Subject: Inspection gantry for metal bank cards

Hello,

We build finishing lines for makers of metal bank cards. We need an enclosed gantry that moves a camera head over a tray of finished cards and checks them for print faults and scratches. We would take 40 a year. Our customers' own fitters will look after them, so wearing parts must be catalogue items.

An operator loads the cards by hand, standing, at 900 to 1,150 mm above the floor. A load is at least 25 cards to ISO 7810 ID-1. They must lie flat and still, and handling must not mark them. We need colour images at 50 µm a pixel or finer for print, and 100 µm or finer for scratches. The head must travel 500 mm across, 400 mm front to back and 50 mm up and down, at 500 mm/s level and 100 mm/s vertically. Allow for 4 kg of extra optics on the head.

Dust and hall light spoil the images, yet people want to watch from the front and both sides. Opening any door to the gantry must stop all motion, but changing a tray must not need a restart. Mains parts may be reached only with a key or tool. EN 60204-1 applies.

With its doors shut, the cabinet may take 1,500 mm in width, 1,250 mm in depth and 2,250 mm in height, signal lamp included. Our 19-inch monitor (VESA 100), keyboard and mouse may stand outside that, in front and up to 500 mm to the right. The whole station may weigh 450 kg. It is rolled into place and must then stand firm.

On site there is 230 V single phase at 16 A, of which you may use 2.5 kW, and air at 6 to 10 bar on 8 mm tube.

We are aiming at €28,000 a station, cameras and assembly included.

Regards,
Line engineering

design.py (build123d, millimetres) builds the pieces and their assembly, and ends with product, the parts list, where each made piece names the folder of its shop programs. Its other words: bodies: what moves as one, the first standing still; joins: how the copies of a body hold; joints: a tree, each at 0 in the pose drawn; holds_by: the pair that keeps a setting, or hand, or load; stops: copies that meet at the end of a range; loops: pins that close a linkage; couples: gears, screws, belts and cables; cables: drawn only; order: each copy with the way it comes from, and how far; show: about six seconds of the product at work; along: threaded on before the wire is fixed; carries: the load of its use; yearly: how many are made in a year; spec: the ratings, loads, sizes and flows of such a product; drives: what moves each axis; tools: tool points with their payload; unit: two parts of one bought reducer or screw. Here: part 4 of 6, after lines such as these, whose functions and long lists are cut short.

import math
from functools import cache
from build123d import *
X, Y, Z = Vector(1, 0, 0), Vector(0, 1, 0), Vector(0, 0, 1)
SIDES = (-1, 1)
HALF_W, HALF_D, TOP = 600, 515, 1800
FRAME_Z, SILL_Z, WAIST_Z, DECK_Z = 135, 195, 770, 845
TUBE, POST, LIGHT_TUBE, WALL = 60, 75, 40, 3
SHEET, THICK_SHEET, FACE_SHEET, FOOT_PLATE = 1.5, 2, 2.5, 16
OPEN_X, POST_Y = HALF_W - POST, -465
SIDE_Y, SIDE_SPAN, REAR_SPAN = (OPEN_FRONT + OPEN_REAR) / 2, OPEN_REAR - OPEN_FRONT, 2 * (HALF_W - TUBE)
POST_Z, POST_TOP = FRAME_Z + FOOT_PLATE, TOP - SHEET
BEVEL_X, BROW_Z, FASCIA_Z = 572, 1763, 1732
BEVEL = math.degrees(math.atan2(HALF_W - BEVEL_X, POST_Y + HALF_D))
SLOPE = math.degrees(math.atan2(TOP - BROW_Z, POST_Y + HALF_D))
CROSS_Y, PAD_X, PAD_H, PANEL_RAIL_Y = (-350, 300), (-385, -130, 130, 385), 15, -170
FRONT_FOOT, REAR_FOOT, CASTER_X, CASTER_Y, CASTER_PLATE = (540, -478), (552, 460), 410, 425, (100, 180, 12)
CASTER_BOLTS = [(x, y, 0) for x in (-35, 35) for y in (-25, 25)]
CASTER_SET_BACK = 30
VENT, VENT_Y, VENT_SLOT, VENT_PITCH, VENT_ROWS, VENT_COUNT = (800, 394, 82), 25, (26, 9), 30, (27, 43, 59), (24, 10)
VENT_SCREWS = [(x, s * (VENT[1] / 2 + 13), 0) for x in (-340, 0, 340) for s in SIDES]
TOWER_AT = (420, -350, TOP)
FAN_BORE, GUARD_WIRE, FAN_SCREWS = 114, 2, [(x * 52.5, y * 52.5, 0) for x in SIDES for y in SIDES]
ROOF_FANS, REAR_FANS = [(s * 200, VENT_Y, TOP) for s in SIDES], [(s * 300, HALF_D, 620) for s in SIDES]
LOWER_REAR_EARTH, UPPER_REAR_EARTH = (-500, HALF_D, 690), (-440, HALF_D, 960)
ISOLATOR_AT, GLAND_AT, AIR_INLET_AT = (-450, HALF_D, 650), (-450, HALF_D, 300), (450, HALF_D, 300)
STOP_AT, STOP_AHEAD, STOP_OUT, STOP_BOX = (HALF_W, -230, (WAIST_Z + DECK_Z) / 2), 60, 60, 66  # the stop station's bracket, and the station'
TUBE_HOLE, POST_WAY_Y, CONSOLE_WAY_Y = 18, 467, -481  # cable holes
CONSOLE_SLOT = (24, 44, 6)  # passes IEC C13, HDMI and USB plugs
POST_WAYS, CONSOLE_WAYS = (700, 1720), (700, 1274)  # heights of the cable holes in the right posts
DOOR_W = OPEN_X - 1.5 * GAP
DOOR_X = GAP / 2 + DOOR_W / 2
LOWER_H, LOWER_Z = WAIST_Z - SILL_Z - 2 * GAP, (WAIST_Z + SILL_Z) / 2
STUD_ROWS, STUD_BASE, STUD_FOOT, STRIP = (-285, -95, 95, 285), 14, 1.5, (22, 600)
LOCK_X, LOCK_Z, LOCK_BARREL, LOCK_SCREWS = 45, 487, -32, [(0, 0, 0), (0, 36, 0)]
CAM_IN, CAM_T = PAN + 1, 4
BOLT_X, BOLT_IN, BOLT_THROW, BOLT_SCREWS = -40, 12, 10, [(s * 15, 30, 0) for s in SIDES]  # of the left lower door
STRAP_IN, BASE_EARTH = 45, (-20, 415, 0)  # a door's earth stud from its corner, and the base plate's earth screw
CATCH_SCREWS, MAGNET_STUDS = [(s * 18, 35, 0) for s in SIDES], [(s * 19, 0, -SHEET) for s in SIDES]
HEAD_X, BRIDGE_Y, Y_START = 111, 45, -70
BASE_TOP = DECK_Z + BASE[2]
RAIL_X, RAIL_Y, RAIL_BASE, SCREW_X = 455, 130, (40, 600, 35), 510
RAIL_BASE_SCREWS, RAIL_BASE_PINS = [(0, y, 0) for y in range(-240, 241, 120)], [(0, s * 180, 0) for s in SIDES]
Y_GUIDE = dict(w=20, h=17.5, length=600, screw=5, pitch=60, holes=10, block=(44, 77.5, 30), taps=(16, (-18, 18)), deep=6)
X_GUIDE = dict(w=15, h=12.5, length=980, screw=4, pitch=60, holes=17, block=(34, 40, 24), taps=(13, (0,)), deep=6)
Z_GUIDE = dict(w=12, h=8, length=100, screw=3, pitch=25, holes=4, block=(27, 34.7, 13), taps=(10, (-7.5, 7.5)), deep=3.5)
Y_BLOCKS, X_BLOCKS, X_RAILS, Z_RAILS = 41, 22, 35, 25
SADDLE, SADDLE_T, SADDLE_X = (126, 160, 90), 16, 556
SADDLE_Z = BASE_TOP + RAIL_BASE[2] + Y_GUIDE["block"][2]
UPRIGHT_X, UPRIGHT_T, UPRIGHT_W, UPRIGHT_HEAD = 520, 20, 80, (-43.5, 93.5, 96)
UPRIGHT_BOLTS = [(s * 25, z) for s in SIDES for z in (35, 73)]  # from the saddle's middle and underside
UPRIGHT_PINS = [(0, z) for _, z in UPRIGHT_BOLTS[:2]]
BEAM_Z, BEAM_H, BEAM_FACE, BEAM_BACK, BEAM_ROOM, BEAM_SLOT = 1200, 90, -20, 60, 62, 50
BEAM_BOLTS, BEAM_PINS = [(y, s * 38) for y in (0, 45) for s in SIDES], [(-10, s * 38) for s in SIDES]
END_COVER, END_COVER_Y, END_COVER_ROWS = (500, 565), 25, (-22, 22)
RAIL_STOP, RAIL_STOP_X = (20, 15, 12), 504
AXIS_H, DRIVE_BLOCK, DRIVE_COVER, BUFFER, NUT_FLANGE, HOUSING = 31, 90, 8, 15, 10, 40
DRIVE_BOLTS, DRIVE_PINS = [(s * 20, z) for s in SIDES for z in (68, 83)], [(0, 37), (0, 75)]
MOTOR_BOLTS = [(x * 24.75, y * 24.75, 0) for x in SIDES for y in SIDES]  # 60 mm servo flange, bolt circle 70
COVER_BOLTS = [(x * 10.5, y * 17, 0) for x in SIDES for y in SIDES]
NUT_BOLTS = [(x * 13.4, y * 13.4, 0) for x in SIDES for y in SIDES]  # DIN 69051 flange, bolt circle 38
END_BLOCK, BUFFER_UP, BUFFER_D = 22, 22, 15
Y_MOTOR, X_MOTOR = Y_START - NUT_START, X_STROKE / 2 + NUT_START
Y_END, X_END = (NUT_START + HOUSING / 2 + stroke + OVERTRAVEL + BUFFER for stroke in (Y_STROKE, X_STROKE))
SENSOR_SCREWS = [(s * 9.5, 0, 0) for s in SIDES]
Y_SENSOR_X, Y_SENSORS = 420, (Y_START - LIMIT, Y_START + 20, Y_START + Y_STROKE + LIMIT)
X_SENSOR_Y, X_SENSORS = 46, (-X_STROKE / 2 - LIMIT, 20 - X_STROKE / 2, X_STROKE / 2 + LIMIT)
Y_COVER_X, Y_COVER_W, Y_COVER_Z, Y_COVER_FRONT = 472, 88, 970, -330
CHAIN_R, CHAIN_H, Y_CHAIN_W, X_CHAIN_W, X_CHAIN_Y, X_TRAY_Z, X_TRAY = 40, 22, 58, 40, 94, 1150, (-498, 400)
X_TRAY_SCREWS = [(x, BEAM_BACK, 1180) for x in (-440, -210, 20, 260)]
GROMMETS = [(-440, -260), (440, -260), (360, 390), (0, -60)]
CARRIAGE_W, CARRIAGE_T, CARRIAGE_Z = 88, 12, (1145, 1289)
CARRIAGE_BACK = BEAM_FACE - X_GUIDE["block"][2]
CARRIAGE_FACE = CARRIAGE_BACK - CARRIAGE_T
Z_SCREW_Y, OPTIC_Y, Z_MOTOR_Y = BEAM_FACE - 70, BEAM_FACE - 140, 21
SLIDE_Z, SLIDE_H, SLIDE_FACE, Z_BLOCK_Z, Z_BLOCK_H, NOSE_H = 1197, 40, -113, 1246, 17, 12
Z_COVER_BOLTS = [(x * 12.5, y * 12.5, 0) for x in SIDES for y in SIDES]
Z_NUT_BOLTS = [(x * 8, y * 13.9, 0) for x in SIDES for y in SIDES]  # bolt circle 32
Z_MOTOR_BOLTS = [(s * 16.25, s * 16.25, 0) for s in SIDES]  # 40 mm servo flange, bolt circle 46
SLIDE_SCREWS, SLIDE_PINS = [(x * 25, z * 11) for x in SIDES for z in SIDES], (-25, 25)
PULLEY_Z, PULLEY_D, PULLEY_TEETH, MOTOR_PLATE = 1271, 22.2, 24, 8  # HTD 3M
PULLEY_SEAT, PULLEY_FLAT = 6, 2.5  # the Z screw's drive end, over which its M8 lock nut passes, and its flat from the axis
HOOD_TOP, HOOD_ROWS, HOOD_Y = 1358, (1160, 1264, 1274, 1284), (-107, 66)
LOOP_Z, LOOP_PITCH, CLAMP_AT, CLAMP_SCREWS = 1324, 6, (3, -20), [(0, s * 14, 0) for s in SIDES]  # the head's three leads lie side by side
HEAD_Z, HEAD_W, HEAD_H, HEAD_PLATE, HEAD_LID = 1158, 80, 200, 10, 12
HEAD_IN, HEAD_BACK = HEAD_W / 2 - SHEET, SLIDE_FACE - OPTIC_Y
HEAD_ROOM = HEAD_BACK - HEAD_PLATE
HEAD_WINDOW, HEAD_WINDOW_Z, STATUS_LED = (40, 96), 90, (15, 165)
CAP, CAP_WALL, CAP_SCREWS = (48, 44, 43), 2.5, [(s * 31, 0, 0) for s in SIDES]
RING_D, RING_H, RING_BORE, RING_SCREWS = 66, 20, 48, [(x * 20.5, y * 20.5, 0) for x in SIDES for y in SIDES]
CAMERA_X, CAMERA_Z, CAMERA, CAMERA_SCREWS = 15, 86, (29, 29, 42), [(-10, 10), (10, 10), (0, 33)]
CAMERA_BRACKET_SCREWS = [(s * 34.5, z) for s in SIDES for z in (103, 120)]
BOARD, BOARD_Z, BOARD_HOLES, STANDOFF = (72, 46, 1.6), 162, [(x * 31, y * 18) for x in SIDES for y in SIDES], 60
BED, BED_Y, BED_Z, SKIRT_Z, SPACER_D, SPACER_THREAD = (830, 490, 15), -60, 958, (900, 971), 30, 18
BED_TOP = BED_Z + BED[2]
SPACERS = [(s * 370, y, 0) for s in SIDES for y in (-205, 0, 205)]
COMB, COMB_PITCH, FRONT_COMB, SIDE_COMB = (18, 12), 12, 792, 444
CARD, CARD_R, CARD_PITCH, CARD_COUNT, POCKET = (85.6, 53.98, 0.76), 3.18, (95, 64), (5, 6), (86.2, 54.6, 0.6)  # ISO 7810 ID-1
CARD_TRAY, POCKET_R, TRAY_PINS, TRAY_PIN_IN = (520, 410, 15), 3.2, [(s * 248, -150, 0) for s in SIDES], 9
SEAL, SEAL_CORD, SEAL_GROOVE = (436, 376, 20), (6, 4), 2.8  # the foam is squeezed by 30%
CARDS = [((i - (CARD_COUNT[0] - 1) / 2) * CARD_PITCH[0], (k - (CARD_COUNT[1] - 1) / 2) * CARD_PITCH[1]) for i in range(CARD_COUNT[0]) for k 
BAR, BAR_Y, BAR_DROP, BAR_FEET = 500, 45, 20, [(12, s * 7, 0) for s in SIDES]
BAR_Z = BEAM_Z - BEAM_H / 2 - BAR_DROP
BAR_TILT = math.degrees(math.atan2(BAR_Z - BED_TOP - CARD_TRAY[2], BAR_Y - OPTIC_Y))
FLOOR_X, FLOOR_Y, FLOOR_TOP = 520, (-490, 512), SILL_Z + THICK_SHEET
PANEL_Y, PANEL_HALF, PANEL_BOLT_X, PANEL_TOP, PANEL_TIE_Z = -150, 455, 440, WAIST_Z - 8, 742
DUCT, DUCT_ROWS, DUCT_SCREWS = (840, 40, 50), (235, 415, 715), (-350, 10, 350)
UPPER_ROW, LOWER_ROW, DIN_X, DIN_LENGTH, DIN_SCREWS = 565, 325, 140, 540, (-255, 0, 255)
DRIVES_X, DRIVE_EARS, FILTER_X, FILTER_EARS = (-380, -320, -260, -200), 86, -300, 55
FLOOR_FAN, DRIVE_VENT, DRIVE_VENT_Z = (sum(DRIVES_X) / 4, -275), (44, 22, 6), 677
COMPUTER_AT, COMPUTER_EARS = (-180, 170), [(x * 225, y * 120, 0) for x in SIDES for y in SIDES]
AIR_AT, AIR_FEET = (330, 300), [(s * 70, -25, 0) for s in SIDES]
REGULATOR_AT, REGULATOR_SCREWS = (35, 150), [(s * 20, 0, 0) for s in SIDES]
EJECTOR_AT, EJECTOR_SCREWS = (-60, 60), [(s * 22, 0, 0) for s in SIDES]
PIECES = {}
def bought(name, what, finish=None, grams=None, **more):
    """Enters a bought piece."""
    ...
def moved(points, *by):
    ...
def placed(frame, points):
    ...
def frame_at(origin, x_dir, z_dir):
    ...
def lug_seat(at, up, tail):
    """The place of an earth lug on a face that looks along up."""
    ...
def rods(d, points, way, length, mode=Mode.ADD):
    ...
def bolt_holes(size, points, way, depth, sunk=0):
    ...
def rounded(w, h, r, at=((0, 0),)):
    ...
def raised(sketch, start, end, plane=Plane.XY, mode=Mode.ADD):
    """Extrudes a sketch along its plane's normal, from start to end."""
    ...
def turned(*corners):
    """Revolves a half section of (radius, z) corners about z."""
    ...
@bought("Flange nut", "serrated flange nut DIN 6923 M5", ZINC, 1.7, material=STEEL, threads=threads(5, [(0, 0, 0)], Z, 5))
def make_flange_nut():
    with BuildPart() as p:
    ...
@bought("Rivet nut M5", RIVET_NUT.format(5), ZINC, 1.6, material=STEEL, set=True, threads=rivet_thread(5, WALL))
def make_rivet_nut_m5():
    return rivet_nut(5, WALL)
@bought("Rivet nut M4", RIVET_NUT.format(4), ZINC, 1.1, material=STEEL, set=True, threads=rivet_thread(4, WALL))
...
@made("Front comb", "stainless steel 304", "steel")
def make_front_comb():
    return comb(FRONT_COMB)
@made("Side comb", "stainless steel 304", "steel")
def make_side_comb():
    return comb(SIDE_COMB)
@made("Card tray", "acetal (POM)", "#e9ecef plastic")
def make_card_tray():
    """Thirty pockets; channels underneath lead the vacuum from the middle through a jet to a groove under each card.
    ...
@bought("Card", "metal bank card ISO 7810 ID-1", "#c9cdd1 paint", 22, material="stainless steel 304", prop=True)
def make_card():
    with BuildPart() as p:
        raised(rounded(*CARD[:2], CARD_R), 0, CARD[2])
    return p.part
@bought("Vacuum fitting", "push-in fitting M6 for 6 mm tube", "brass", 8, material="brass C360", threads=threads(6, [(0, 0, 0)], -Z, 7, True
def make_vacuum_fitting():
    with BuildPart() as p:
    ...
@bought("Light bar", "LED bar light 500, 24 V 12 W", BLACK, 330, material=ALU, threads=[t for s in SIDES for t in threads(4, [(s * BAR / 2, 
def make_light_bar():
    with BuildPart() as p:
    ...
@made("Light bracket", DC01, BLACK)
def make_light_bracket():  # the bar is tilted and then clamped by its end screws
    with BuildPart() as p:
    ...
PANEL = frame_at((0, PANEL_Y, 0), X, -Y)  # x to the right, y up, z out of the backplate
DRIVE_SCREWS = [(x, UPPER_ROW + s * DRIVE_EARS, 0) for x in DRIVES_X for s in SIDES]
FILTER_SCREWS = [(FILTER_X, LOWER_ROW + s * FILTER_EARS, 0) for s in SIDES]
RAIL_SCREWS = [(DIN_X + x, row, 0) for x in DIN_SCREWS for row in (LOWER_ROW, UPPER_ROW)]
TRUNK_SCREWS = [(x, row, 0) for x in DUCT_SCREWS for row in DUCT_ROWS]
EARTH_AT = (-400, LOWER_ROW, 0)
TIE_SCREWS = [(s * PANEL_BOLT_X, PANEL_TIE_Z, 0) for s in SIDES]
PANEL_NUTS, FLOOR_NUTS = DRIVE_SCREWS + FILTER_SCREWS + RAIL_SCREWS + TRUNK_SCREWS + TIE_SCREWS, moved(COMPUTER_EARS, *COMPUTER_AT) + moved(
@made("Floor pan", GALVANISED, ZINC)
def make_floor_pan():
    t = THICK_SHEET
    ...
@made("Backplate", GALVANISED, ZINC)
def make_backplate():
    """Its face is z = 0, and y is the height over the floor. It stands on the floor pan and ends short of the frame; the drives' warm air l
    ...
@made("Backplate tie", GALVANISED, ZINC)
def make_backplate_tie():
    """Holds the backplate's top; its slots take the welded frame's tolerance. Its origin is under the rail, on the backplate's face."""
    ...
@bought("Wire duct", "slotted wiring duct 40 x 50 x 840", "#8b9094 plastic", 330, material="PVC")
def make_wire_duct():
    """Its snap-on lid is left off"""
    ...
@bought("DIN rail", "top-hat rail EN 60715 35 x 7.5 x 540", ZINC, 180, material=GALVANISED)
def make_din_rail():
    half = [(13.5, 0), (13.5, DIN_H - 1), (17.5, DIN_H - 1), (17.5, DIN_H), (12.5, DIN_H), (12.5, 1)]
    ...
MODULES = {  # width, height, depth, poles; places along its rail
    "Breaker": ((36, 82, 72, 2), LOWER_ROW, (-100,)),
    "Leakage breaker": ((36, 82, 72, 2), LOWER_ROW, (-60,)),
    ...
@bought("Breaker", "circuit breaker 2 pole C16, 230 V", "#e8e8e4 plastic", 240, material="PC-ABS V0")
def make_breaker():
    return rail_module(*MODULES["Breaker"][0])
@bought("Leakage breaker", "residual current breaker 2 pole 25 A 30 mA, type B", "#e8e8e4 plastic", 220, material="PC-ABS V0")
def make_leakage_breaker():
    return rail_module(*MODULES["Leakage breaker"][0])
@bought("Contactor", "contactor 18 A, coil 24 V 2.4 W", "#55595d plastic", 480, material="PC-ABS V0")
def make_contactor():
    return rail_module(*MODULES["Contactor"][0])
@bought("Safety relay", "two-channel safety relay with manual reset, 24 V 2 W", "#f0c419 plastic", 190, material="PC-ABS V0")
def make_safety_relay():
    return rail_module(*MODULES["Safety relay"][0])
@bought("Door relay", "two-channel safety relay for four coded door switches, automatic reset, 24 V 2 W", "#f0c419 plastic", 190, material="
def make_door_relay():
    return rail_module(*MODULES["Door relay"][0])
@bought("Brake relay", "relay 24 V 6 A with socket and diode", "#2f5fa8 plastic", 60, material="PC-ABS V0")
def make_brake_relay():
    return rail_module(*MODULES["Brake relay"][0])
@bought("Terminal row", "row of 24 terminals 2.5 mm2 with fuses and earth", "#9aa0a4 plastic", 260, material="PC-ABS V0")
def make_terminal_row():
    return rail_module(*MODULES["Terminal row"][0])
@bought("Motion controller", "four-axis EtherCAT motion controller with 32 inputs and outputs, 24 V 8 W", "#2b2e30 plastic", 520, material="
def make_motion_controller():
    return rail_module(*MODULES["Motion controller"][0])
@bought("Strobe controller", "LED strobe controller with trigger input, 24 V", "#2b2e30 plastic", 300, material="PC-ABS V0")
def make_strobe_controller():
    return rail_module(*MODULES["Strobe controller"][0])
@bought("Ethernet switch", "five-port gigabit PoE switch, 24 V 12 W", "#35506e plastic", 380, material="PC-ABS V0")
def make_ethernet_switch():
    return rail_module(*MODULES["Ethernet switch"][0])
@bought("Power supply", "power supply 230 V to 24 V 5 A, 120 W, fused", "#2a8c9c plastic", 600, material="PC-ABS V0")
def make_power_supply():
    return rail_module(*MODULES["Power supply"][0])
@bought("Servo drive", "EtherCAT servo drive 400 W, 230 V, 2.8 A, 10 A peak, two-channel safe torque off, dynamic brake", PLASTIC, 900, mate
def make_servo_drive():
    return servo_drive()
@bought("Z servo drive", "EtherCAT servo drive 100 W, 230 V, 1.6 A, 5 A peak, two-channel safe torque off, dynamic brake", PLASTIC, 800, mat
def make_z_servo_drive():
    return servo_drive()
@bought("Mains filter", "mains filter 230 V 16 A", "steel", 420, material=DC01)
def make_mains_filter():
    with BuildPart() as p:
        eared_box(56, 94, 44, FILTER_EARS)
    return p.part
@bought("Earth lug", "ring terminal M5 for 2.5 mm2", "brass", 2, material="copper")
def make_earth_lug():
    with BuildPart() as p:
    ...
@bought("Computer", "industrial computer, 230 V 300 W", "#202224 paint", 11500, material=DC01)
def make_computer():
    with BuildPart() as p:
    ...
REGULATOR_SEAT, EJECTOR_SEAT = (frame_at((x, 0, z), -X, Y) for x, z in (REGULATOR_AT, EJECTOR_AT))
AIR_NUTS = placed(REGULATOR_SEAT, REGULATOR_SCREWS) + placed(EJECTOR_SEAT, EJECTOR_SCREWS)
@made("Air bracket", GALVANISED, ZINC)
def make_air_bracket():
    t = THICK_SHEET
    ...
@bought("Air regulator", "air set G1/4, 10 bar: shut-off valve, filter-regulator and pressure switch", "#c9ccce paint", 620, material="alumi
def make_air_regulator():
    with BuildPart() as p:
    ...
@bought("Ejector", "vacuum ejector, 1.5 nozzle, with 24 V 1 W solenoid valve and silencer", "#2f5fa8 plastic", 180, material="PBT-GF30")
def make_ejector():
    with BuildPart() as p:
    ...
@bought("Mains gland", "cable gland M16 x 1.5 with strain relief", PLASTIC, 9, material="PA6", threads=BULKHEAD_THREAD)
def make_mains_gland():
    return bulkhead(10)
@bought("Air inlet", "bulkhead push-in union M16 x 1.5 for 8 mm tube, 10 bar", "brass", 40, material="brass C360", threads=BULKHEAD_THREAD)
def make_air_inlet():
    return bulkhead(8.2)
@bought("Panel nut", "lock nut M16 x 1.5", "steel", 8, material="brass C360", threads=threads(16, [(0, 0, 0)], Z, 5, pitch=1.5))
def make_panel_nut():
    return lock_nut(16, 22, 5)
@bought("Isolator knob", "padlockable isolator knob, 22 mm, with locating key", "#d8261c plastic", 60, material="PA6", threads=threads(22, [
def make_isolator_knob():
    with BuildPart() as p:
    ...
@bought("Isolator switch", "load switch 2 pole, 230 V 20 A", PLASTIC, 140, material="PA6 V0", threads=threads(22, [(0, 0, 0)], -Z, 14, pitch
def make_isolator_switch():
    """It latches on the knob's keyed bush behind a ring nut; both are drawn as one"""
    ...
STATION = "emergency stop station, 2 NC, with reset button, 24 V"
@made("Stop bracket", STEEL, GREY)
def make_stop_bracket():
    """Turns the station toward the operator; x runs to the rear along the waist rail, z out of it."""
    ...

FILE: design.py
@bought("Stop box", STATION, "#f0c419 plastic", 130, material="PC")
def make_stop_box():
    with BuildPart() as p:
        raised(rounded(96, 24, 4), 0, 3)
        raised(rounded(STOP_BOX, STOP_BOX, 6), 0, 38)
        rods(12, [(22, -22, 38)], Z, 4)
        bolt_holes(4, STOP_SCREWS, Z, 3)
    return p.part


@bought("Stop button", STATION, "#d8261c plastic", 25, material="PC")
def make_stop_button():
    with BuildPart() as p:
        turned((0, 0), (11, 0), (11, 10), (19, 10), (19, 20, 6), (0, 20))
    return p.part


@bought("Post grommet", "split rubber grommet for a 24 x 44 opening in 2.5 sheet", "black rubber", 7, material="rubber")
def make_post_grommet():  # goes round the leads once their plugs are through
    w, h, r = CONSOLE_SLOT
    with BuildPart() as p:
        for grow, start, end in ((2, 0, 2), (0, -FACE_SHEET, 0), (0.8, -FACE_SHEET - 1.5, -FACE_SHEET)):
            raised(rounded(w + 2 * grow, h + 2 * grow, r + grow), start, end)
        Hole(7.5)
    return p.part


@bought("Tube grommet", "rubber grommet for an 18 hole in 3 sheet", "black rubber", 3, material="rubber")
def make_tube_grommet():
    r, t = TUBE_HOLE / 2, WALL
    with BuildPart() as p:
        turned((r - 2, 2), (r + 2, 2, 1), (r + 2, 0), (r, 0), (r, -t), (r + 0.8, -t), (r, -t - 2), (r - 2, -t - 2))
    return p.part


# ======================================================================== Where each copy goes, in the order of assembly
# All screws of the gantry are set with medium thread locker, and its dowels with retaining compound

AT, BODIES, JOINS, DRIVE_PARTS = {}, {"frame": []}, [], {}
SCREW_KINDS = {"Cap": "ISO4762", "Button": "ISO7380", "Countersunk": "ISO10642", "Hexagon": "ISO4017", "Set": "ISO4026"}
HERE = Location()


def joined(how, copies, *others):
    JOINS.extend([copy, other, how] for copy in copies for other in others)

class Group:
    """A sub-assembly. Places and ways are given in its frame; a way is the side that a piece comes from."""

    def __init__(self, name, frame=HERE, body="frame"):
        self.name, self.frame, self.body, self.steps = name, frame, body, []

    def seen_from(self, frame, body=None):
        """The same list of steps, written in another frame."""
        view = Group(self.name, self.frame * frame, body or self.body)
        view.steps = self.steps
        return view

    def step(self, copies, way, travel, **more):
        turned_way = (Location((0, 0, 0), self.frame.orientation) * Location(way)).position if way else None
        self.steps.append({"put": copies, **({"from": [round(v, 5) for v in turned_way], "travel": travel} if way and self.steps else {}), **more})
        return copies

    def copy(self, name, place, body=None):
        AT.setdefault(name, []).append(self.frame * (place if isinstance(place, Location) else Location(Vector(place))))
        BODIES.setdefault(body or self.body, []).append(f"{name}-{len(AT[name])}")
        return f"{name}-{len(AT[name])}"

    def put(self, name, places=(HERE,), way=None, travel=60, body=None, **more):
        return self.step([self.copy(name, place, body) for place in places], way, travel, **more)

    def unit(self, parts, way=None, travel=60):
        """The parts of one bought unit: (name, place) or (name, place, body)."""
        return self.step([self.copy(*part) for part in parts], way, travel)

    def add(self, group, way=None, travel=60, **more):
        self.steps.append({"group": group.name, "steps": group.steps})
        self.step(["@" + group.name], way if len(self.steps) > 1 else None, travel, **more)

    def screws(self, kind, size, length, points, way, grip=0, body=None, **more):
        """Screws whose heads bear grip outside the points, on the side way."""
        name = f"{kind} screw M{size}x{length}"
        PIECES[name] = {"bought": f"{SCREW_KINDS[kind]} M{size}x{length}", **({"finish": "steel"} if kind in ("Button", "Countersunk") else {})}
        return self.put(name, [Location(Plane(origin=Vector(p) + way * grip, z_dir=way)) for p in points], None if more else way, length + 2, body, **more)

    def nuts(self, size, points, way, grip=0):
        """Nuts that lock: serrated for M5, else with a nylon insert."""
        name = "Flange nut" if size == 5 else f"Nut M{size}"
        PIECES.setdefault(name, {"bought": f"ISO10511 M{size}"})
        return self.put(name, [Location(Plane(origin=Vector(p) + way * grip, z_dir=way)) for p in points], way, 20)

    def rivet_nuts(self, name, points, way, hosts):
        """Set from the side way, each in its host."""
        copies = self.put(name, [Location(Plane(origin=Vector(p), z_dir=way)) for p in points], way, 15)
        JOINS.extend([copy, host, "stake"] for copy, host in zip(copies, hosts))

    def dowels(self, points, way, host):
        """Driven in from the side way, until their middles lie on the points."""
        joined("press", self.put("Dowel 6x20", [Location(Plane(origin=Vector(p) - way * 10, z_dir=way)) for p in points], way, 35), *host)


def about_z(at, angle):
    return Location(Vector(at), (0, 0, angle))


def sensors(group, seats):
    for seat_at in seats:
        on_seat = group.seen_from(seat_at)
        on_seat.put("Slot sensor", way=Z, travel=3)
        on_seat.screws("Button", 3, 8, SENSOR_SCREWS, Z, 3)


def guide(group, axis, rail_at, blocks, body, way, travel):
    """A rail is screwed down, and its blocks run on from one end."""
    sizes = {"X": X_GUIDE, "Y": Y_GUIDE, "Z": Z_GUIDE}[axis]
    on_rail = group.seen_from(rail_at)
    on_rail.put(f"{axis} rail", way=Z, travel=30)
    on_rail.screws("Cap", sizes["screw"], {"X": 16, "Y": 20, "Z": 12}[axis], rail_holes(sizes), Z, rail_grip(sizes))
    for x in blocks:
        on_rail.put(f"{axis} block", [(x, 0, 0)], way, travel, body)


STRAPS = {}  # an earth lead runs from the lug on the frame to the lug on what it earths


def earth_lug(group, seat_at, foot=STUD_FOOT):
    on_lug = group.seen_from(seat_at * Location((0, 0, foot)))
    on_lug.put("Earth lug", way=Z, travel=15)
    on_lug.nuts(5, [(0, 0, 0)], Z, 1)
    return on_lug.frame


def earthed(group, sheet, seat_at, name):
    """A sheet's own stud, welded on before the coat and masked; the seat is given in the machine's frame."""
    seat_at = group.frame.inverse() * seat_at
    joined("weld", group.seen_from(seat_at).put("Earth stud", way=Z, travel=20), sheet)
    STRAPS.setdefault(name, []).append(earth_lug(group, seat_at))


machine = Group("machine")
HANDS = {-1: "Left", 1: "Right"}

# ---- The frame is MIG welded in a jig and coated; then its rivet nuts are set
weldment, posts, tubes = Group("weldment"), {}, []


def weld_in(name, way, to, place=None):
    place = place or Location(MEMBERS[name][0])
    copies = weldment.put(name, [place], way, 120)
    joined("weld", copies, *to)
    if name in MEMBERS:
        tubes.append((copies[0], place.position, MEMBERS[name][1]))
    return copies[0]


def tube_at(point, way):
    return next(copy for copy, middle, size in tubes if on_tube(point, way, middle, size))


def weld_in_with_nuts(name, place, side, inward, nuts):
    """A sheet of a front post, with its clinch nuts pressed in from behind."""
    sheet = Group(f"{name.lower()} and nuts") if nuts else weldment
    copies = sheet.put(name, [place], -inward, 120)
    for size, points in nuts:
        seats = [Location(Plane(origin=Vector(side * x, y, z) + inward * FACE_SHEET, z_dir=inward)) for x, y, z in points]
        joined("press", sheet.put(f"Clinch nut M{size}", seats, inward, 70), *copies)
    if nuts:
        weldment.add(sheet, -inward, 120)
    return copies


posts["front", -1] = weld_in("Left front post", None, [])
front_waist = weld_in("Front waist rail", X, [posts["front", -1]])
posts["front", 1] = weld_in("Right front post", X, [front_waist])
fronts = [posts["front", s] for s in SIDES]
front_bottom = weld_in("Front bottom rail", -Y, fronts)
weld_in("Front top rail", -Y, fronts)
waists, bottoms = {}, {}
for s, hand in HANDS.items():
    side_at = lambda name: about_z((s * MEMBERS[name][0][0], *MEMBERS[name][0][1:]), 90 - s * 90)
    waists[s] = weld_in(f"{hand} waist rail", Y, [posts["front", s]])
    posts["rear", s] = weld_in(f"{hand} rear post", Y, [waists[s]])
    bottoms[s] = weld_in("Side bottom rail", s * X, [posts["front", s], posts["rear", s]], side_at("Side bottom rail"))
    weld_in("Side top rail", s * X, [posts["front", s], posts["rear", s]], side_at("Side top rail"))
    front_plate = weld_in("Front foot plate", -Z, [posts["front", s]], Location((s * FRONT_FOOT[0], FRONT_FOOT[1], FRAME_Z + FOOT_PLATE / 2), (0, 90 - s * 90, 0)))
    weld_in("Rear foot plate", -Z, [posts["rear", s]], Location((s * REAR_FOOT[0], REAR_FOOT[1], FRAME_Z + FOOT_PLATE / 2), (0, 90 - s * 90, 0)))
    bevel_at = about_z((s * BEVEL_FACE.position.X, BEVEL_FACE.position.Y, 0), -s * BEVEL) * frame_at((-s * FACE_SHEET / 2, 0, 0), Y, X)
    face = weld_in_with_nuts(f"{hand} post face", Location((s * HALF_W, POST_Y, 0)), s, Y, [(5, HINGE_NUTS), (6, CONSOLE_NUTS)][:1 + (s > 0)])
    joined("weld", face, posts["front", s], front_plate, front_waist, front_bottom)
    bevel = weld_in_with_nuts(f"{hand} bevel", bevel_at, s, -Vector(s * BEVEL_OUT.X, BEVEL_OUT.Y), [(5, MONITOR_NUTS)] * (s > 0))
    joined("weld", bevel, *face, posts["front", s], front_plate)
    weld_in("Post cap", Z, face + bevel, Location((s * OPEN_X, -HALF_D, BROW_Z), (SLOPE, 0, 0)) * Location((0, 0, -FACE_SHEET / 2), (0, 90 - s * 90, 0)))
rears = [posts["rear", s] for s in SIDES]
rear_bottom = weld_in("Rear bottom rail", Y, rears)
weld_in("Rear waist rail", Y, rears)
weld_in("Rear top rail", Y, rears)
weld_in("Panel rail", -Z, bottoms.values())
weld_in("Panel rail", Z, waists.values(), Location((0, PANEL_RAIL_Y, WAIST_Z + LIGHT_TUBE / 2), (180, 0, 0)))
for y in CROSS_Y:
    cross = weld_in("Deck member", Z, waists.values(), Location((0, y, WAIST_Z + TUBE / 2)))
    joined("weld", weldment.put("Deck pad", [(x, y, DECK_Z - PAD_H) for x in PAD_X], Z), cross)
CASTER_SEATS = [about_z((s * CASTER_X, k * CASTER_Y, FRAME_Z), 90 + k * 90) for k in SIDES for s in SIDES]
for seat_at in CASTER_SEATS:
    weld_in("Caster plate", -Z, [front_bottom if seat_at.position.Y < 0 else rear_bottom], seat_at)
for seat_at in FRAME_STUDS.values():
    joined("weld", weldment.seen_from(seat_at).put("Earth stud", way=Z, travel=20), tube_at(seat_at.position, -Plane(seat_at).z_dir))
machine.add(weldment)
for size, points, way in RIVET_NUTS:
    machine.rivet_nuts(f"Rivet nut M{size}", points, -way, [tube_at(p, way) for p in points])
for at in TUBE_WAYS:
    joined("snap", machine.put("Tube grommet", [frame_at(at, Y, -X)], -X, 20), tube_at(at, X))
joined("snap", machine.put("Post grommet", [frame_at((OPEN_X, CONSOLE_WAY_Y, CONSOLE_WAYS[0]), Y, -X)], -X, 20), *face)

for seat_at in CASTER_SEATS:
    under = machine.seen_from(seat_at * Location((0, CASTER_SET_BACK, -CASTER_PLATE[2])))
    wheel = Location(WHEEL_AT, (0, 90, 0))
    under.unit([("Caster fork", HERE), ("Caster tyre", wheel), ("Caster hub", wheel)], -Z, 8)
    under.screws("Hexagon", 8, 12, CASTER_BOLTS, -Z, 3)
for k, (x, y) in enumerate([(s * x, y) for x, y in (FRONT_FOOT, REAR_FOOT) for s in SIDES]):
    foot = Group(f"foot {k + 1}", Location((x, y, 0)))
    foot.unit([("Foot pad", HERE), ("Foot stud", HERE)])
    PIECES["Nut M16"] = {"bought": "ISO4032 M16"}
    foot.put("Nut M16", [(0, 0, FRAME_Z - 14.8)], Z, 70)
    machine.add(foot, -Z, 50)


# ---- Screw drives
def screw_drive(name, axis, frame, end, nut_at, fixed, slide):
    """Motor, coupling, fixed bearings, screw, nut and floating bearing, built aside."""
    drive, spin = Group(name, frame, fixed), f"{name} screw"
    housing = drive.put("Drive block")
    inner = []
    for k in (2, 1):
        at = (0, 0, DRIVE_BLOCK - k * BEARING_W)
        inner += drive.unit([("Fixed inner ring", at, spin), ("Fixed outer ring", at)], Z, 30)[:1]
    drive.put("Bearing cover", [(0, 0, DRIVE_BLOCK)], Z)
    drive.screws("Cap", 4, 12, COVER_BOLTS, Z, DRIVE_BLOCK + DRIVE_COVER - 4.5)
    near = drive.put("Buffer", [(0, BUFFER_UP, DRIVE_BLOCK + DRIVE_COVER)], Z, 12)
    spindle, flange = Group(f"{name} spindle", frame, slide), (0, 0, nut_at - HOUSING / 2)
    screw, nut = spindle.unit([(f"{axis} screw", HERE, spin), (f"{axis} nut", flange)])
    carrier = spindle.put(f"{axis} nut housing", [(0, 0, nut_at)], Z, end + 60 - nut_at)
    spindle.screws("Cap", 5, 20, moved(NUT_BOLTS, *flange), -Z, NUT_FLANGE)
    drive.add(spindle, Z, 90)
    drive.put("Bearing spacer", [(0, 0, SPACER_Z)], -Z, 90, spin)
    drive.put("Bearing nut", [(0, 0, SPACER_Z - 8)], -Z, 80, spin)
    coupling = drive.put("Coupling", [(0, 0, COUPLING_Z)], -Z, 60, spin)
    turn = Location((0, 0, 0), (0, 0, 180 * (axis == "X")))
    case, rotor = drive.unit([("Servo case", turn), ("Servo rotor", turn, spin)], -Z, 40)
    drive.screws("Cap", 5, 16, MOTOR_BOLTS, -Z, 8)
    drive.screws("Cap", 3, 12, moved(COUPLING_SCREWS, 0, 0, COUPLING_Z), Y, body=spin)
    joined("clamp", coupling, screw, rotor)
    end_block = drive.put("End block", [(0, 0, end)], Z)
    far = drive.put("Buffer", [Location((0, BUFFER_UP, end), (180, 0, 0))], -Z, 12)
    at = (0, 0, end + END_BLOCK - BEARING_W)
    drive.unit([("Floating inner ring", at, spin), ("Floating outer ring", at)], Z, 20)
    drive.put("Screw clip", [(0, 0, end + END_BLOCK)], -X, 20, spin)
    DRIVE_PARTS[name] = dict(frame=frame, on=fixed, screw=screw, nut=nut, case=case, rotor=rotor, near=near[0], far=far[0], carrier=carrier[0])
    return drive


def bolt_down(group, frame, *blocks):
    group.seen_from(frame).screws("Cap", 5, 50, [(x, BLOCK_GRIP - AXIS_H, start + z) for start, bolts in blocks for x, z in bolts], Y)


# ---- A hoist lowers the bare base plate through the open roof by four eye bolts; the gantry is built on it there
gantry = machine.seen_from(HERE)
base_plate = gantry.put("Base plate", [(0, 0, BASE_TOP)], Z, TOP - DECK_Z + 20)  # it is shimmed level on the pads; the shims are left out
gantry.screws("Cap", 10, 20, moved(PADS, 0, 0, BASE_TOP), Z, -11)
joined("press", gantry.put("Deck grommet", [(*at, BASE_TOP) for at in GROMMETS], Z, 30), *base_plate)
on_lug = gantry.seen_from(lug_seat(Vector(BASE_EARTH) + Z * BASE_TOP, Z, -X))  # on a spot masked from the anodising
on_lug.put("Earth lug", way=Z, travel=15)
on_lug.screws("Button", 5, 10, [(0, 0, 0)], Z, 1)
STRAPS["base plate"] = [on_lug.frame]
for s, hand in HANDS.items():
    on_base = gantry.seen_from(Location((s * RAIL_X, RAIL_Y, BASE_TOP)))
    gantry.dowels(placed(on_base.frame, RAIL_BASE_PINS) + drive_feet(Y_DRIVES[s], (0, DRIVE_PINS), (Y_END, END_PINS)), Z, base_plate)
    on_base.put("Rail base", way=Z)
    on_base.screws("Cap", 8, 40, RAIL_BASE_SCREWS, Z, RAIL_BASE[2] - 10)
    guide(on_base, "Y", about_z((0, 0, RAIL_BASE[2]), 90), [BRIDGE_Y - RAIL_Y + k * Y_BLOCKS for k in (1, -1)], "bridge", -X, 320)
    gantry.add(screw_drive(f"Y {hand.lower()}", "Y", Y_DRIVES[s], Y_END, BRIDGE_Y - Y_MOTOR, "frame", "bridge"), Z, 100)
    bolt_down(gantry, Y_DRIVES[s], (0, DRIVE_BOLTS), (Y_END, END_BOLTS))
    sensors(gantry, [Location((s * Y_SENSOR_X, y, BASE_TOP)) for y in Y_SENSORS])
    saddle = gantry.seen_from(about_z((s * SADDLE_X, BRIDGE_Y, SADDLE_Z), 90 - s * 90), "bridge")
    saddle_piece = saddle.put("Saddle", way=Z)
    saddle.screws("Cap", 5, 16, SADDLE_BLOCK_SCREWS, Z, -5.5)
    saddle.screws("Cap", 5, 20, SADDLE_NUT_SCREWS, Z, -5.5)
    saddle.put("Y flag", [(Y_SENSOR_X - SADDLE_X, 0, SADDLE_T)], Z, 100)
    saddle.screws("Button", 3, 8, moved(FLAG_SCREWS["Y"], Y_SENSOR_X - SADDLE_X, 0, SADDLE_T), Z, SHEET)
    cover = Group(f"{hand.lower()} Y cover")
    cover.put(f"{hand} Y cover", [(s * Y_COVER_X, 0, Y_COVER_Z)])
    if s > 0:
        anchor = cover.seen_from(about_z((Y_COVER_X, Y_ANCHOR, Y_COVER_Z), 90))
        anchor.unit([("Y chain anchor", HERE), ("Y chain", HERE, "bridge")], Z)
        anchor.screws("Button", 4, 10, anchor_screws(Y_CHAIN_W), -Z, THICK_SHEET)
    gantry.add(cover, Z, 150)
    gantry.screws("Button", 5, 10, Y_COVER_FEET[s], Z, THICK_SHEET)
    gantry.screws("Button", 5, 10, Y_COVER_ENDS[s], Y, THICK_SHEET)
    gantry.put("Upright", [(s * (UPRIGHT_X + UPRIGHT_T / 2) - UPRIGHT_T / 2, 0, BEAM_Z)], Z, 150, "bridge")
    saddle.dowels([(-SADDLE_T, y, z) for y, z in UPRIGHT_PINS], X, saddle_piece)
    saddle.screws("Cap", 8, 35, [(0, y, z) for y, z in UPRIGHT_BOLTS], X)
bridge = gantry.seen_from(HERE, "bridge")
bridge.put("Y chain bracket", [(UPRIGHT_X, BRIDGE_Y, Y_SHELF_Z)], Y, 120)
bridge.screws("Button", 5, 12, [(UPRIGHT_X, y, z) for y, z in Y_SHELF_SCREWS], -X, THICK_SHEET)
Y_LINK = [(Y_COVER_X + y, BRIDGE_Y + x, Y_SHELF_Z) for x, y, _ in LINK_SCREWS]
bridge.screws("Countersunk", 4, 12, Y_LINK, Z, 4)
bridge.nuts(4, Y_LINK, -Z, THICK_SHEET)

BED_AT = Location((0, BED_Y, BED_Z))
bed, on_bed = Group("bed", BED_AT), gantry.seen_from(BED_AT)
bed_plate = bed.put("Bed plate")
joined("press", bed.put("Tray pin", moved(TRAY_PINS, 0, 0, BED[2] - TRAY_PIN_IN), Z, 30), *bed_plate)
bed.put("Tray seal", [(0, 0, BED[2] - SEAL_GROOVE)], Z, 20)
bed.put("Vacuum fitting", [Location((0, 0, 0), (180, 0, 0))], -Z, 15)
bed.put("Bed skirt", way=-Z, travel=40)
bed.screws("Button", 4, 8, SKIRT_FRONT, -Y, SHEET)
for s in SIDES:
    bed.screws("Button", 4, 8, SKIRT_SIDES[s], s * X, SHEET)
for name, length, seats in (("Front comb", FRONT_COMB, [FRONT_COMB_AT]), ("Side comb", SIDE_COMB, SIDE_COMBS_AT)):
    bed.put(name, seats, Z, 20)
    bed.screws("Button", 4, 8, [q for f in seats for q in placed(f, comb_screws(length))], Z, 1)
on_bed.put("Bed spacer", moved(SPACERS, 0, 0, BASE_TOP - BED_Z), Z)
on_bed.screws("Cap", 8, 35, moved(SPACERS, 0, 0, DECK_Z - BED_Z), -Z)
gantry.add(bed, Z, 300)
on_bed.screws("Cap", 8, 20, SPACERS, Z, BED[2] - 9)
card_tray = on_bed.put("Card tray", [(0, 0, BED[2])], Z)
joined("rests", card_tray, *bed_plate)

beam = Group("beam", body="bridge")
beam_piece = beam.put("Beam", [(0, 0, BEAM_Z)])
beam.add(screw_drive("X", "X", X_DRIVE, X_END, X_MOTOR - HEAD_X, "bridge", "carriage"), X, 1050)
beam.dowels(drive_feet(X_DRIVE, (0, DRIVE_PINS), (X_END, END_PINS)), Y, beam_piece)
bolt_down(beam, X_DRIVE, (0, DRIVE_BOLTS), (X_END, END_BOLTS))
for s in SIDES:
    guide(beam, "X", frame_at((0, BEAM_FACE, BEAM_Z + s * X_RAILS), X, -Y), [HEAD_X + k * X_BLOCKS for k in SIDES], "carriage", X, 470)
beam.put("Rail stop", [frame_at(at, X, -Y) for at in RAIL_STOPS], -Y, 20)
beam.screws("Countersunk", 4, 20, RAIL_STOPS, -Y, RAIL_STOP[2])
BAR_AT = Location((0, BAR_Y, BAR_Z), (BAR_TILT, 0, 0))
beam.put("Light bracket", BAR_SEATS, -Z, 30)
beam.screws("Button", 4, 8, [q for f in BAR_SEATS for q in placed(f, BAR_FEET)], -Z, SHEET)
beam.put("Light bar", [BAR_AT], -Z, 40)
for s in SIDES:
    beam.screws("Button", 4, 10, [(s * BAR / 2, BAR_Y, BAR_Z)], s * X, SHEET)
sensors(beam, [about_z((x, X_SENSOR_Y, BEAM_Z + BEAM_H / 2), 90) for x in X_SENSORS])
tray = Group("X chain and tray", body="bridge")
tray.put("X chain tray", [(0, BEAM_BACK, X_TRAY_Z)])
anchor = tray.seen_from(Location((X_ANCHOR, X_CHAIN_Y, X_TRAY_Z)))
anchor.unit([("X chain anchor", HERE), ("X chain", HERE, "carriage")], Z)
anchor.screws("Button", 4, 10, anchor_screws(X_CHAIN_W), -Z, THICK_SHEET)
beam.add(tray, Y, 90)
beam.screws("Button", 5, 10, X_TRAY_SCREWS, Y, THICK_SHEET)
gantry.add(beam, Z, 150)
for s in SIDES:
    bridge.dowels([(s * UPRIGHT_X, y, BEAM_Z + z) for y, z in BEAM_PINS], s * X, beam_piece)
    bridge.screws("Cap", 6, 35, [(s * UPRIGHT_X, y, BEAM_Z + z) for y, z in BEAM_BOLTS], s * X, UPRIGHT_T)
    end = bridge.seen_from(frame_at((s * END_COVER[1], END_COVER_Y, BEAM_Z), s * Y, s * X))
    end.put("End cover", way=Z, travel=80)
    for k in SIDES:
        end.screws("Button", 4, 8, [(k * END_COVER_W, y, -END_COVER_IN) for y in END_COVER_ROWS], k * X)
    end.screws("Button", 4, 8, [(0, END_COVER_TOP, -END_COVER_IN)], Y)

# ---- Carriage and Z axis
CARRIAGE_AT = Location((HEAD_X, 0, 0))
carriage, on_carriage = Group("carriage", CARRIAGE_AT, "carriage"), gantry.seen_from(CARRIAGE_AT, "carriage")
carriage.put("Carriage", [(0, CARRIAGE_FACE, BEAM_Z)])
z_bearing = carriage.seen_from(Location((0, Z_SCREW_Y, Z_BLOCK_Z)))
z_block = z_bearing.put("Z bearing block", way=-Y)
carriage.screws("Cap", 5, 16, [(x, CARRIAGE_BACK, Z_BLOCK_Z + z) for x, z in Z_BLOCK_SCREWS], Y, -5.5)
z_pads = z_bearing.put("Z pad", [(0, NOSE_Y, 0)], -Z, 10) + z_bearing.put("Z pad", [Location((0, NOSE_Y, NOSE_H), (180, 0, 0))], Z, 10)
joined("glue", z_pads, *z_block)
for k in (0, 1):
    at = (0, 0, Z_SHOULDER - Z_BLOCK_Z + k * Z_BEARING_W)
    z_bearing.unit([("Z inner ring", at, "Z screw"), ("Z outer ring", at)], Z, 30)
z_bearing.put("Z bearing cover", [(0, 0, Z_BLOCK_H)], Z, 30)
z_bearing.screws("Button", 3, 10, Z_COVER_BOLTS, Z, Z_BLOCK_H + 3)
gantry.add(carriage, -Y, 100)
on_carriage.screws("Cap", 4, 12, moved(CARRIAGE_BLOCK_SCREWS, 0, CARRIAGE_FACE, BEAM_Z), -Y, -5.5)
on_carriage.screws("Cap", 5, 16, moved(CARRIAGE_NUT_SCREWS, 0, CARRIAGE_FACE, BEAM_Z), -Y, -5.5)
for s in SIDES:
    guide(on_carriage, "Z", frame_at((s * Z_RAILS, CARRIAGE_FACE, SLIDE_Z), Z, -Y), [0], "head", -X, 80)
on_flag = on_carriage.seen_from(Z_FLAG)
on_flag.put("Z flag", way=Z)
on_flag.screws("Button", 3, 8, FLAG_SCREWS["X"], Z, SHEET)

Z_AXIS = CARRIAGE_AT * Location((0, Z_SCREW_Y, 0))
slide, on_z = Group("Z slide and screw", Z_AXIS, "head"), gantry.seen_from(Z_AXIS, "Z screw")
z_slide = slide.put("Z slide", [(0, 0, SLIDE_Z)])
slide.dowels([(x, SLIDE_FACE - Z_SCREW_Y, SLIDE_Z) for x in SLIDE_PINS], -Y, z_slide)
z_screw, z_nut = slide.unit([("Z screw", about_z((0, 0, Z_SHOULDER), -90), "Z screw"), ("Z nut", (0, 0, SLIDE_Z - SLIDE_H / 2))], -Z, 120)
slide.screws("Cap", 4, 16, moved(Z_NUT_BOLTS, 0, 0, SLIDE_Z - SLIDE_H / 2), -Z, 8)
gantry.add(slide, path=[[0, 0, -45], [0, -100, 0]])
on_z.screws("Cap", 3, 40, moved(SLIDE_BLOCK_SCREWS, 0, 0, SLIDE_Z), -Y, -SLIDE_SUNK, "head")
on_z.put("Z bearing nut", [(0, 0, Z_SHOULDER + 2 * Z_BEARING_W)], Z, 40)
screw_pulley = on_z.put("Driven pulley", [about_z((0, 0, PULLEY_Z), -90)], Z, 30)
on_z.screws("Set", 3, 5, [(0, -PULLEY_FLAT, PULLEY_Z + 3)], -Y, 5)

z_motor = Group("Z motor and plate", CARRIAGE_AT, "carriage")
z_motor.put("Motor plate", [(0, 0, CARRIAGE_Z[1])])
z_case, z_rotor = z_motor.unit([("Z servo case", Z_MOTOR), ("Z servo rotor", Z_MOTOR * about_z((0, 0, 0), 180), "Z motor")], Z, 40)
z_motor.seen_from(Z_MOTOR).screws("Cap", 4, 12, Z_MOTOR_BOLTS, -Z, 40 / 7.5)
motor_pulley = z_motor.put("Pulley", [(0, Z_MOTOR_Y, PULLEY_Z)], -Z, 30, "Z motor")
z_motor.screws("Set", 3, 5, [(8.5, Z_MOTOR_Y, PULLEY_Z + 3)], X, body="Z motor")
z_motor.seen_from(X_FLAG).put("X flag", way=Z)
z_motor.seen_from(X_FLAG).screws("Button", 3, 8, FLAG_SCREWS["X"], Z, SHEET)
z_motor.put("Lead clamp", [(*CLAMP_AT, MOTOR_Z)], Z, 40)
z_motor.screws("Cap", 3, 40, moved(CLAMP_SCREWS, *CLAMP_AT, MOTOR_Z), Z, CLAMP_H)
gantry.add(z_motor, Z, 80)
belt = on_carriage.put("Belt", [(0, Z_SCREW_Y, PULLEY_Z + 6.75)], in_place="wound")
on_carriage.screws("Cap", 5, 16, moved(HORN_SCREWS, 0, 0, MOTOR_Z), Z)
on_carriage.put("X chain bracket", [(0, 0, MOTOR_Z)], X, 80)
on_carriage.screws("Button", 4, 8, moved(BRACKET_FEET, 0, 0, MOTOR_Z), Z, THICK_SHEET)
X_LINK = moved(LINK_SCREWS, X_ANCHOR, X_CHAIN_Y, X_SHELF_Z)
on_carriage.screws("Countersunk", 4, 12, X_LINK, Z, 4)
on_carriage.nuts(4, X_LINK, -Z, THICK_SHEET)

# ---- Head
HEAD_AT = Location((HEAD_X, OPTIC_Y, HEAD_Z))
head, on_head = Group("head frame", HEAD_AT, "head"), gantry.seen_from(HEAD_AT, "head")
head_plate = head.put("Head plate")
sensors(head, SENSOR_SEATS)
joined("snap", head.put("Head grommet", [frame_at((0, HEAD_BACK, CABLE_WINDOW[2]), -X, Y)], Y, 20), *head_plate)
light = Group("ring light", HEAD_AT, "head")
ring_housing = light.put("Ring housing")
joined("glue", light.put("Ring board", [Location((0, 0, -RING_FLANGE), (180, 0, 0))], -Z, 25), *ring_housing)  # thermal adhesive
joined("glue", light.put("Ring diffuser", [(0, 0, -RING_H - 3)], -Z, 10), *ring_housing)
light.put("Head floor", way=Z, travel=20)
light.screws("Cap", 3, 18, RING_SCREWS, Z, HEAD_LID)
head.add(light, -Y, 40)
lid = Group("head top and fan", HEAD_AT * Location((0, 0, HEAD_H)), "head")
lid.put("Head top", [(0, 0, -HEAD_LID)])
lid.put("Head fan", way=Z, travel=20)
lid.screws("Cap", 3, 18, FAN_FEET, Z, 10)
lid.put("Head cap", way=Z, travel=50)
lid.screws("Button", 3, 8, CAP_SCREWS, Z, CAP_WALL)
head.add(lid, -Y, 40)
head.screws("Button", 4, 16, [(x, HEAD_BACK, base + z) for x, z in LID_SCREWS for base in (0, HEAD_H - HEAD_LID)], Y)
gantry.add(head, -Y, 100)
on_head.screws("Cap", 5, 14, [(x, HEAD_ROOM, SLIDE_Z - HEAD_Z + z) for x, z in SLIDE_SCREWS], -Y, -5.5)
cameras = Group("cameras", HEAD_AT * Location((0, 0, CAMERA_Z)), "head")
cameras.put("Camera bracket")
for name, s in (("Mono camera", -1), ("Colour camera", 1)):
    cameras.put(name, [(s * CAMERA_X, 0, 0)], -Y, 30)
    cameras.screws("Cap", 3, 18, [(s * CAMERA_X + x, HEAD_ROOM, z) for x, z in CAMERA_SCREWS], Y, -CAMERA_SUNK)
    cameras.put("Lens", [(s * CAMERA_X, 0, 0)], -Z, 20)
gantry.add(cameras, path=[[0, 0, 15], [0, -100, 0]])
on_head.screws("Cap", 3, 30, [(x, CAMERA_BACK, z) for x, z in CAMERA_BRACKET_SCREWS], -Y)

on_board = on_head.seen_from(frame_at((0, HEAD_ROOM, BOARD_Z), X, -Y))
on_board.put("Board pillar", [(x, y, 0) for x, y in BOARD_HOLES], Z, 10)
board = Group("head board and lamp", on_board.frame * Location((0, 0, STANDOFF + BOARD[2]), (0, 180, 0)), "head")
head_board = board.put("Head board")
joined("solder", board.put("Status lamp", [Location(LAMP_AT, (180, 0, 0))], -Z, 10), *head_board)
on_board.add(board, Z, 30)
on_board.screws("Button", 3, 6, [(x, y, STANDOFF) for x, y in BOARD_HOLES], Z, BOARD[2])
shell = Group("head shell", HEAD_AT, "head")
head_cover = shell.put("Head cover")
window = frame_at((0, -HEAD_W / 2, HEAD_WINDOW_Z), X, -Y)
face_plate = shell.put("Head face plate", [window], -Y, 10)
joined("glue", face_plate, *head_cover)  # acrylic foam tape
joined("glue", shell.put("Head pane", [window], Y, 90), *face_plate)
gantry.add(shell, -Y, 100)
for s in SIDES:
    on_head.screws("Button", 3, 6, [(s * HEAD_W / 2, COVER_Y, z) for z in COVER_ROWS], s * X)
for s, hand in HANDS.items():
    on_carriage.put(f"{hand} hood", [(0, 0, HOOD_TOP)], s * X, 70)
    on_carriage.screws("Button", 3, 6, [(s * CARRIAGE_W / 2, CARRIAGE_FACE + CARRIAGE_T / 2, z) for z in HOOD_ROWS], s * X, SHEET)

joined("rests", machine.put("Card", [(x, BED_Y + y, BED_TOP + CARD_TRAY[2] - POCKET[2]) for x, y in CARDS], Z, 5), *card_tray)
machine.put("Deck strip", [(0, DECK_SCREWS[0][1], DECK_Z)], Z, 40)
machine.screws("Button", 4, 10, DECK_SCREWS, Z, SHEET)


# ---- Lower compartment
def fan(group, seat_at, t=SHEET):
    """A guarded fan on the side +z of a sheet whose face is z = 0, and its filter on the other."""
    on_seat = group.seen_from(seat_at)
    on_seat.put("Fan", way=Z, travel=30)
    on_seat.put("Fan filter", [(0, 0, -t - 4)], -Z, 10)
    on_seat.put("Fan guard", [(0, 0, 25)], Z, 15)
    on_seat.screws("Button", 4, 40, FAN_SCREWS, -Z, t + 4)
    on_seat.nuts(4, FAN_SCREWS, Z, 25 + GUARD_WIRE)


floor = Group("floor pan and nuts")
floor_pan = floor.put("Floor pan", [(0, 0, SILL_Z)])
floor.rivet_nuts("Sheet rivet nut", moved(FLOOR_NUTS, 0, 0, FLOOR_TOP), Z, floor_pan * len(FLOOR_NUTS))
machine.add(floor, path=[[0, 0, 10], [0, -1050, 0]])
panel = Group("control panel", PANEL)
panel.rivet_nuts("Sheet rivet nut", PANEL_NUTS, Z, panel.put("Backplate") * len(PANEL_NUTS))
panel.put("Wire duct", [(0, row, 0) for row in DUCT_ROWS], Z)
panel.screws("Button", 4, 10, TRUNK_SCREWS, Z, 2)
din_rails = dict(zip((LOWER_ROW, UPPER_ROW), panel.put("DIN rail", [(DIN_X, row, 0) for row in (LOWER_ROW, UPPER_ROW)], Z)))
panel.screws("Button", 4, 8, RAIL_SCREWS, Z, 1)
panel.put("Servo drive", [(x, UPPER_ROW, 0) for x in DRIVES_X[:3]], Z)
panel.put("Z servo drive", [(DRIVES_X[3], UPPER_ROW, 0)], Z)
panel.put("Mains filter", [(FILTER_X, LOWER_ROW, 0)], Z)
panel.screws("Button", 4, 10, DRIVE_SCREWS + FILTER_SCREWS, Z, 3)
panel.put("Earth lug", [EARTH_AT], Z)
panel.screws("Button", 5, 10, [EARTH_AT], Z, 1)
panel.nuts(5, [EARTH_AT], -Z, THICK_SHEET)
STRAPS["backplate"] = [PANEL * Location(EARTH_AT)]
for name, (_, row, places) in MODULES.items():
    joined("snap", panel.put(name, [(x, row, 0) for x in places], Z), din_rails[row])
machine.add(panel, -Y, 420)
machine.screws("Button", 5, 12, FLOOR_SCREWS, Z, THICK_SHEET)
machine.screws("Button", 5, 16, moved(PANEL_BOLTS, 0, 0, FLOOR_TOP), Z, THICK_SHEET)
machine.put("Backplate tie", [(x, PANEL_Y, WAIST_Z) for x, _, _ in PANEL_BOLTS], -Y, 40)
machine.screws("Button", 5, 12, moved(PANEL_BOLTS, 0, 0, WAIST_Z), -Z, THICK_SHEET)
machine.screws("Button", 4, 10, placed(PANEL, TIE_SCREWS), -Y, THICK_SHEET)
fan(machine, Location((*FLOOR_FAN, FLOOR_TOP)), THICK_SHEET)
machine.put("Computer", [(*COMPUTER_AT, FLOOR_TOP)], path=[[0, 0, 10], [0, 600, 0]])
machine.screws("Button", 4, 10, moved(COMPUTER_EARS, *COMPUTER_AT, FLOOR_TOP), Z, 2)
air = Group("air set", Location((*AIR_AT, FLOOR_TOP)))
air.rivet_nuts("Sheet rivet nut", AIR_NUTS, Y, air.put("Air bracket") * len(AIR_NUTS))
for name, seat_at, screws in (("Air regulator", REGULATOR_SEAT, REGULATOR_SCREWS), ("Ejector", EJECTOR_SEAT, EJECTOR_SCREWS)):
    air.put(name, [seat_at], Y)
    air.screws("Button", 4, 10, placed(seat_at, screws), Y, 3)
machine.add(air, path=[[0, 0, 10], [0, 300, 0]])
machine.screws("Button", 4, 10, moved(AIR_FEET, *AIR_AT, FLOOR_TOP), Z, THICK_SHEET, path=[[0, 0, 230], [0, 320, 0]])

for name, seat_at in FRAME_STUDS.items():
    STRAPS.setdefault(name, []).insert(0, earth_lug(machine, seat_at))

catches = {}
for name, seats in (("Magnet catch", [*UPPER_CATCHES.values(), *SIDE_CATCHES.values(), *LOWER_CATCHES.values(), *PANEL_CATCHES[-1], *PANEL_CATCHES[1]]),
                    ("Door switch", [*UPPER_SWITCHES.values(), *SIDE_SWITCHES.values()])):
    for seat_at in seats:
        on_seat = machine.seen_from(seat_at)
        catches[id(seat_at)] = on_seat.put(name, way=Z, travel=20)[0]
        on_seat.screws("Button", 4, 16, CATCH_SCREWS, Z, 6)
on_rail = machine.seen_from(STOP_SEAT)
stop_bracket = on_rail.put("Stop bracket", way=Z)
on_rail.screws("Button", 4, 12, STOP_SCREWS, Z, WALL)
joined("snap", on_rail.put("Tube grommet", [(0, 0, WALL)], Z, 20), *stop_bracket)
station = on_rail.seen_from(frame_at((-STOP_AHEAD, 0, STOP_OUT), Z, -X))
station.unit([("Stop box", HERE), ("Stop button", (0, 0, 38))], Z)
station.screws("Button", 4, 16, STOP_SCREWS, Z, 3)
station.nuts(4, STOP_SCREWS, -Z, WALL)

# ---- Roof and fixed panels
roof = Group("roof")
roof_sheet = roof.put("Roof", [(0, 0, TOP)])
earthed(roof, *roof_sheet, lug_seat((-430, 330, POST_TOP), -Z, Y), "roof")
for at in ROOF_FANS:
    fan(roof, Location(Vector(at) - Z * SHEET, (180, 0, 0)))
roof.put("Vent housing", [(0, VENT_Y, TOP)], Z, 100)
roof.screws("Button", 4, 10, moved(VENT_SCREWS, 0, VENT_Y, TOP), Z, SHEET)
roof.nuts(4, moved(VENT_SCREWS, 0, VENT_Y, TOP), -Z, SHEET)
tower = roof.seen_from(Location(TOWER_AT))
tower.unit([("Tower stem", HERE), *[(f"{colour} tier", (0, 0, TOWER_BASE + k * TOWER_TIER)) for k, colour in enumerate(("Green", "Amber", "Red"))]], Z, 30)
tower.put("Panel nut", [(0, 0, -SHEET - 5)], -Z, 25)
machine.add(roof, Z, 120)
machine.screws("Button", 5, 12, ROOF_SCREWS, Z, SHEET)
for s, hand in HANDS.items():
    side = Group(f"{hand.lower()} surround and stud")
    earthed(side, *side.put(f"{hand} surround", [(s * HALF_W, 0, 0)]), lug_seat((s * HALF_W, 400, 1715), -s * X, -Y), f"{hand.lower()} surround")
    machine.add(side, s * X)
    machine.screws("Button", 5, 12, ROOF_SIDE_SCREWS[s], Z, 2 * SHEET)


def rear_panel(name, earth):
    """Its earth lug is screwed to a spot that is masked from the coat."""
    panel = Group(f"{name.lower()} and fittings")
    panel.put(name, [(0, HALF_D, 0)])
    panel.screws("Button", 5, 10, [earth], Y, SHEET)
    STRAPS[name.lower()].append(earth_lug(panel, lug_seat(earth, -Y, -Z), 0))
    return panel


machine.add(rear_panel("Upper rear panel", UPPER_REAR_EARTH), Y)
machine.screws("Button", 5, 12, UPPER_REAR_SCREWS, Y, SHEET)
rear = rear_panel("Lower rear panel", LOWER_REAR_EARTH)
for at in REAR_FANS:
    fan(rear, frame_at(at, X, -Y))
for name, nut, at, low in (("Mains gland", "Panel nut", GLAND_AT, -5), ("Air inlet", "Panel nut", AIR_INLET_AT, -5), ("Isolator knob", "Isolator switch", ISOLATOR_AT, 0)):
    on_seat = rear.seen_from(frame_at(at, -X, Y))
    on_seat.put(name, [(0, 0, SHEET)], Z, 20)
    on_seat.put(nut, [(0, 0, low)], -Z, 20)
machine.add(rear, Y, 90)
machine.screws("Button", 5, 12, LOWER_REAR_SCREWS, Y, SHEET)


# ---- Lower doors: the left one is bolted to the frame and the right one locks behind it; pivots and bolts go in through the open sides
def door_earth(door, door_pan, side, x, y):
    """The stud stands near the hinged edge, and the lug's tail points away from that edge."""
    earthed(door, door_pan, door.frame * lug_seat((side * x, y, -SHEET), -Z, -side * X), door.body)


BOLT_SEATS = {k: FRONT_FACE * about_z((BOLT_X, LOWER_Z - k * LOWER_H / 2, 0), 90 - k * 90) for k in SIDES}  # k is the way that a bolt draws back
lower_doors, lower_groups, door_bolts = {}, {}, {}
for s, hand in HANDS.items():
    body = f"{hand.lower()} lower door"
    door = Group(body, FRONT_FACE * Location((s * DOOR_X, LOWER_Z, 0)), body)
    lower_doors[s] = door.put(f"{hand} lower door")[0]
    door_earth(door, lower_doors[s], s, DOOR_W / 2 - STRAP_IN, LOWER_H / 2 - STRAP_IN)
    if s > 0:
        lock = door.seen_from(Location((LOCK_X - DOOR_X, LOCK_Z - LOWER_Z, 0)))
        lock_body, lock_barrel = lock.unit([("Lock body", HERE), ("Lock barrel", (0, LOCK_BARREL, 0), "lock cam")], Z, 30)
        lock.put("Lock clamp", way=-Z, travel=30)
        lock.screws("Button", 4, 8, LOCK_SCREWS, -Z, 18)
        lock.put("Lock cam", [(0, LOCK_BARREL, -CAM_IN)], -Z, 10, "lock cam")
        lock.put("Cam washer", [(0, LOCK_BARREL, -CAM_IN - CAM_T - 1)], -Z, 10, "lock cam")
        lock.screws("Button", 4, 10, [(0, LOCK_BARREL, 0)], -Z, CAM_IN + CAM_T + 1, "lock cam")
    else:
        for seat_at in BOLT_SEATS.values():
            joined("weld", door.seen_from(door.frame.inverse() * seat_at).put("Weld nut", moved(BOLT_SCREWS, 0, 0, -SHEET), -Z, 20), lower_doors[s])
    machine.put("Pivot washer", [PIVOTS[s] + Z * SILL_Z], Z, 10)
    lower_groups[s] = door
for s in (1, -1):
    machine.add(lower_groups[s], -Y, 60)
    for z, k in ((SILL_Z, 1), (WAIST_Z, -1)):
        machine.put("Pivot screw", [Location(PIVOTS[s] + Z * z, (90 - k * 90, 0, 0))], path=[[0, 0, k * 60], [-s * 10, 0, 0], [0, 130, 0], [s * 200, 0, 0]])
for (k, seat_at), name in zip(BOLT_SEATS.items(), ("upper bolt", "lower bolt")):
    on_seat, way_in = machine.seen_from(seat_at, "left lower door"), [[0, 0, k * 60], [0, 130, 0], [-650, 0, 0]]
    parts = [on_seat.copy("Bolt case", HERE), on_seat.copy("Bolt pin", frame_at((0, 0, -BOLT_IN), X, Y), name)]
    door_bolts[name] = dict(at=list(seat_at.position + Y * BOLT_IN), axis=[0, 0, k], holds_by=machine.step(parts, None, 0, path=way_in))
    on_seat.screws("Button", 4, 6, BOLT_SCREWS, -Z, BOLT_PLATE + 2, path=[[0, 20, 0], *way_in])
for s, hand in HANDS.items():
    machine.screws("Cap", 6, 8, PEGS[s], Z)
    side = Group(f"{hand.lower()} side panel", frame_at((s * HALF_W, SIDE_Y, PANEL_Z), s * Y, s * X))
    side_panel = side.put("Lower side panel")
    earthed(side, *side_panel, lug_seat((s * (HALF_W - SHEET), 330, 420), -s * X, -Y), side.name)
    joined("snap", side.put("Panel pull", [(*at, 0) for at in PULLS], Z, 30), *side_panel)
    machine.add(side, turn={"at": [s * HALF_W, SIDE_Y, SILL_Z], "axis": [0, s, 0], "angle": 6}, path=[[0, 0, 7], [s * 60, 0, 0]])
    machine.screws("Cap", 6, 90, KEEPERS[s], Z)
    joined("magnet", side_panel, *[catches[id(f)] for f in PANEL_CATCHES[s]])
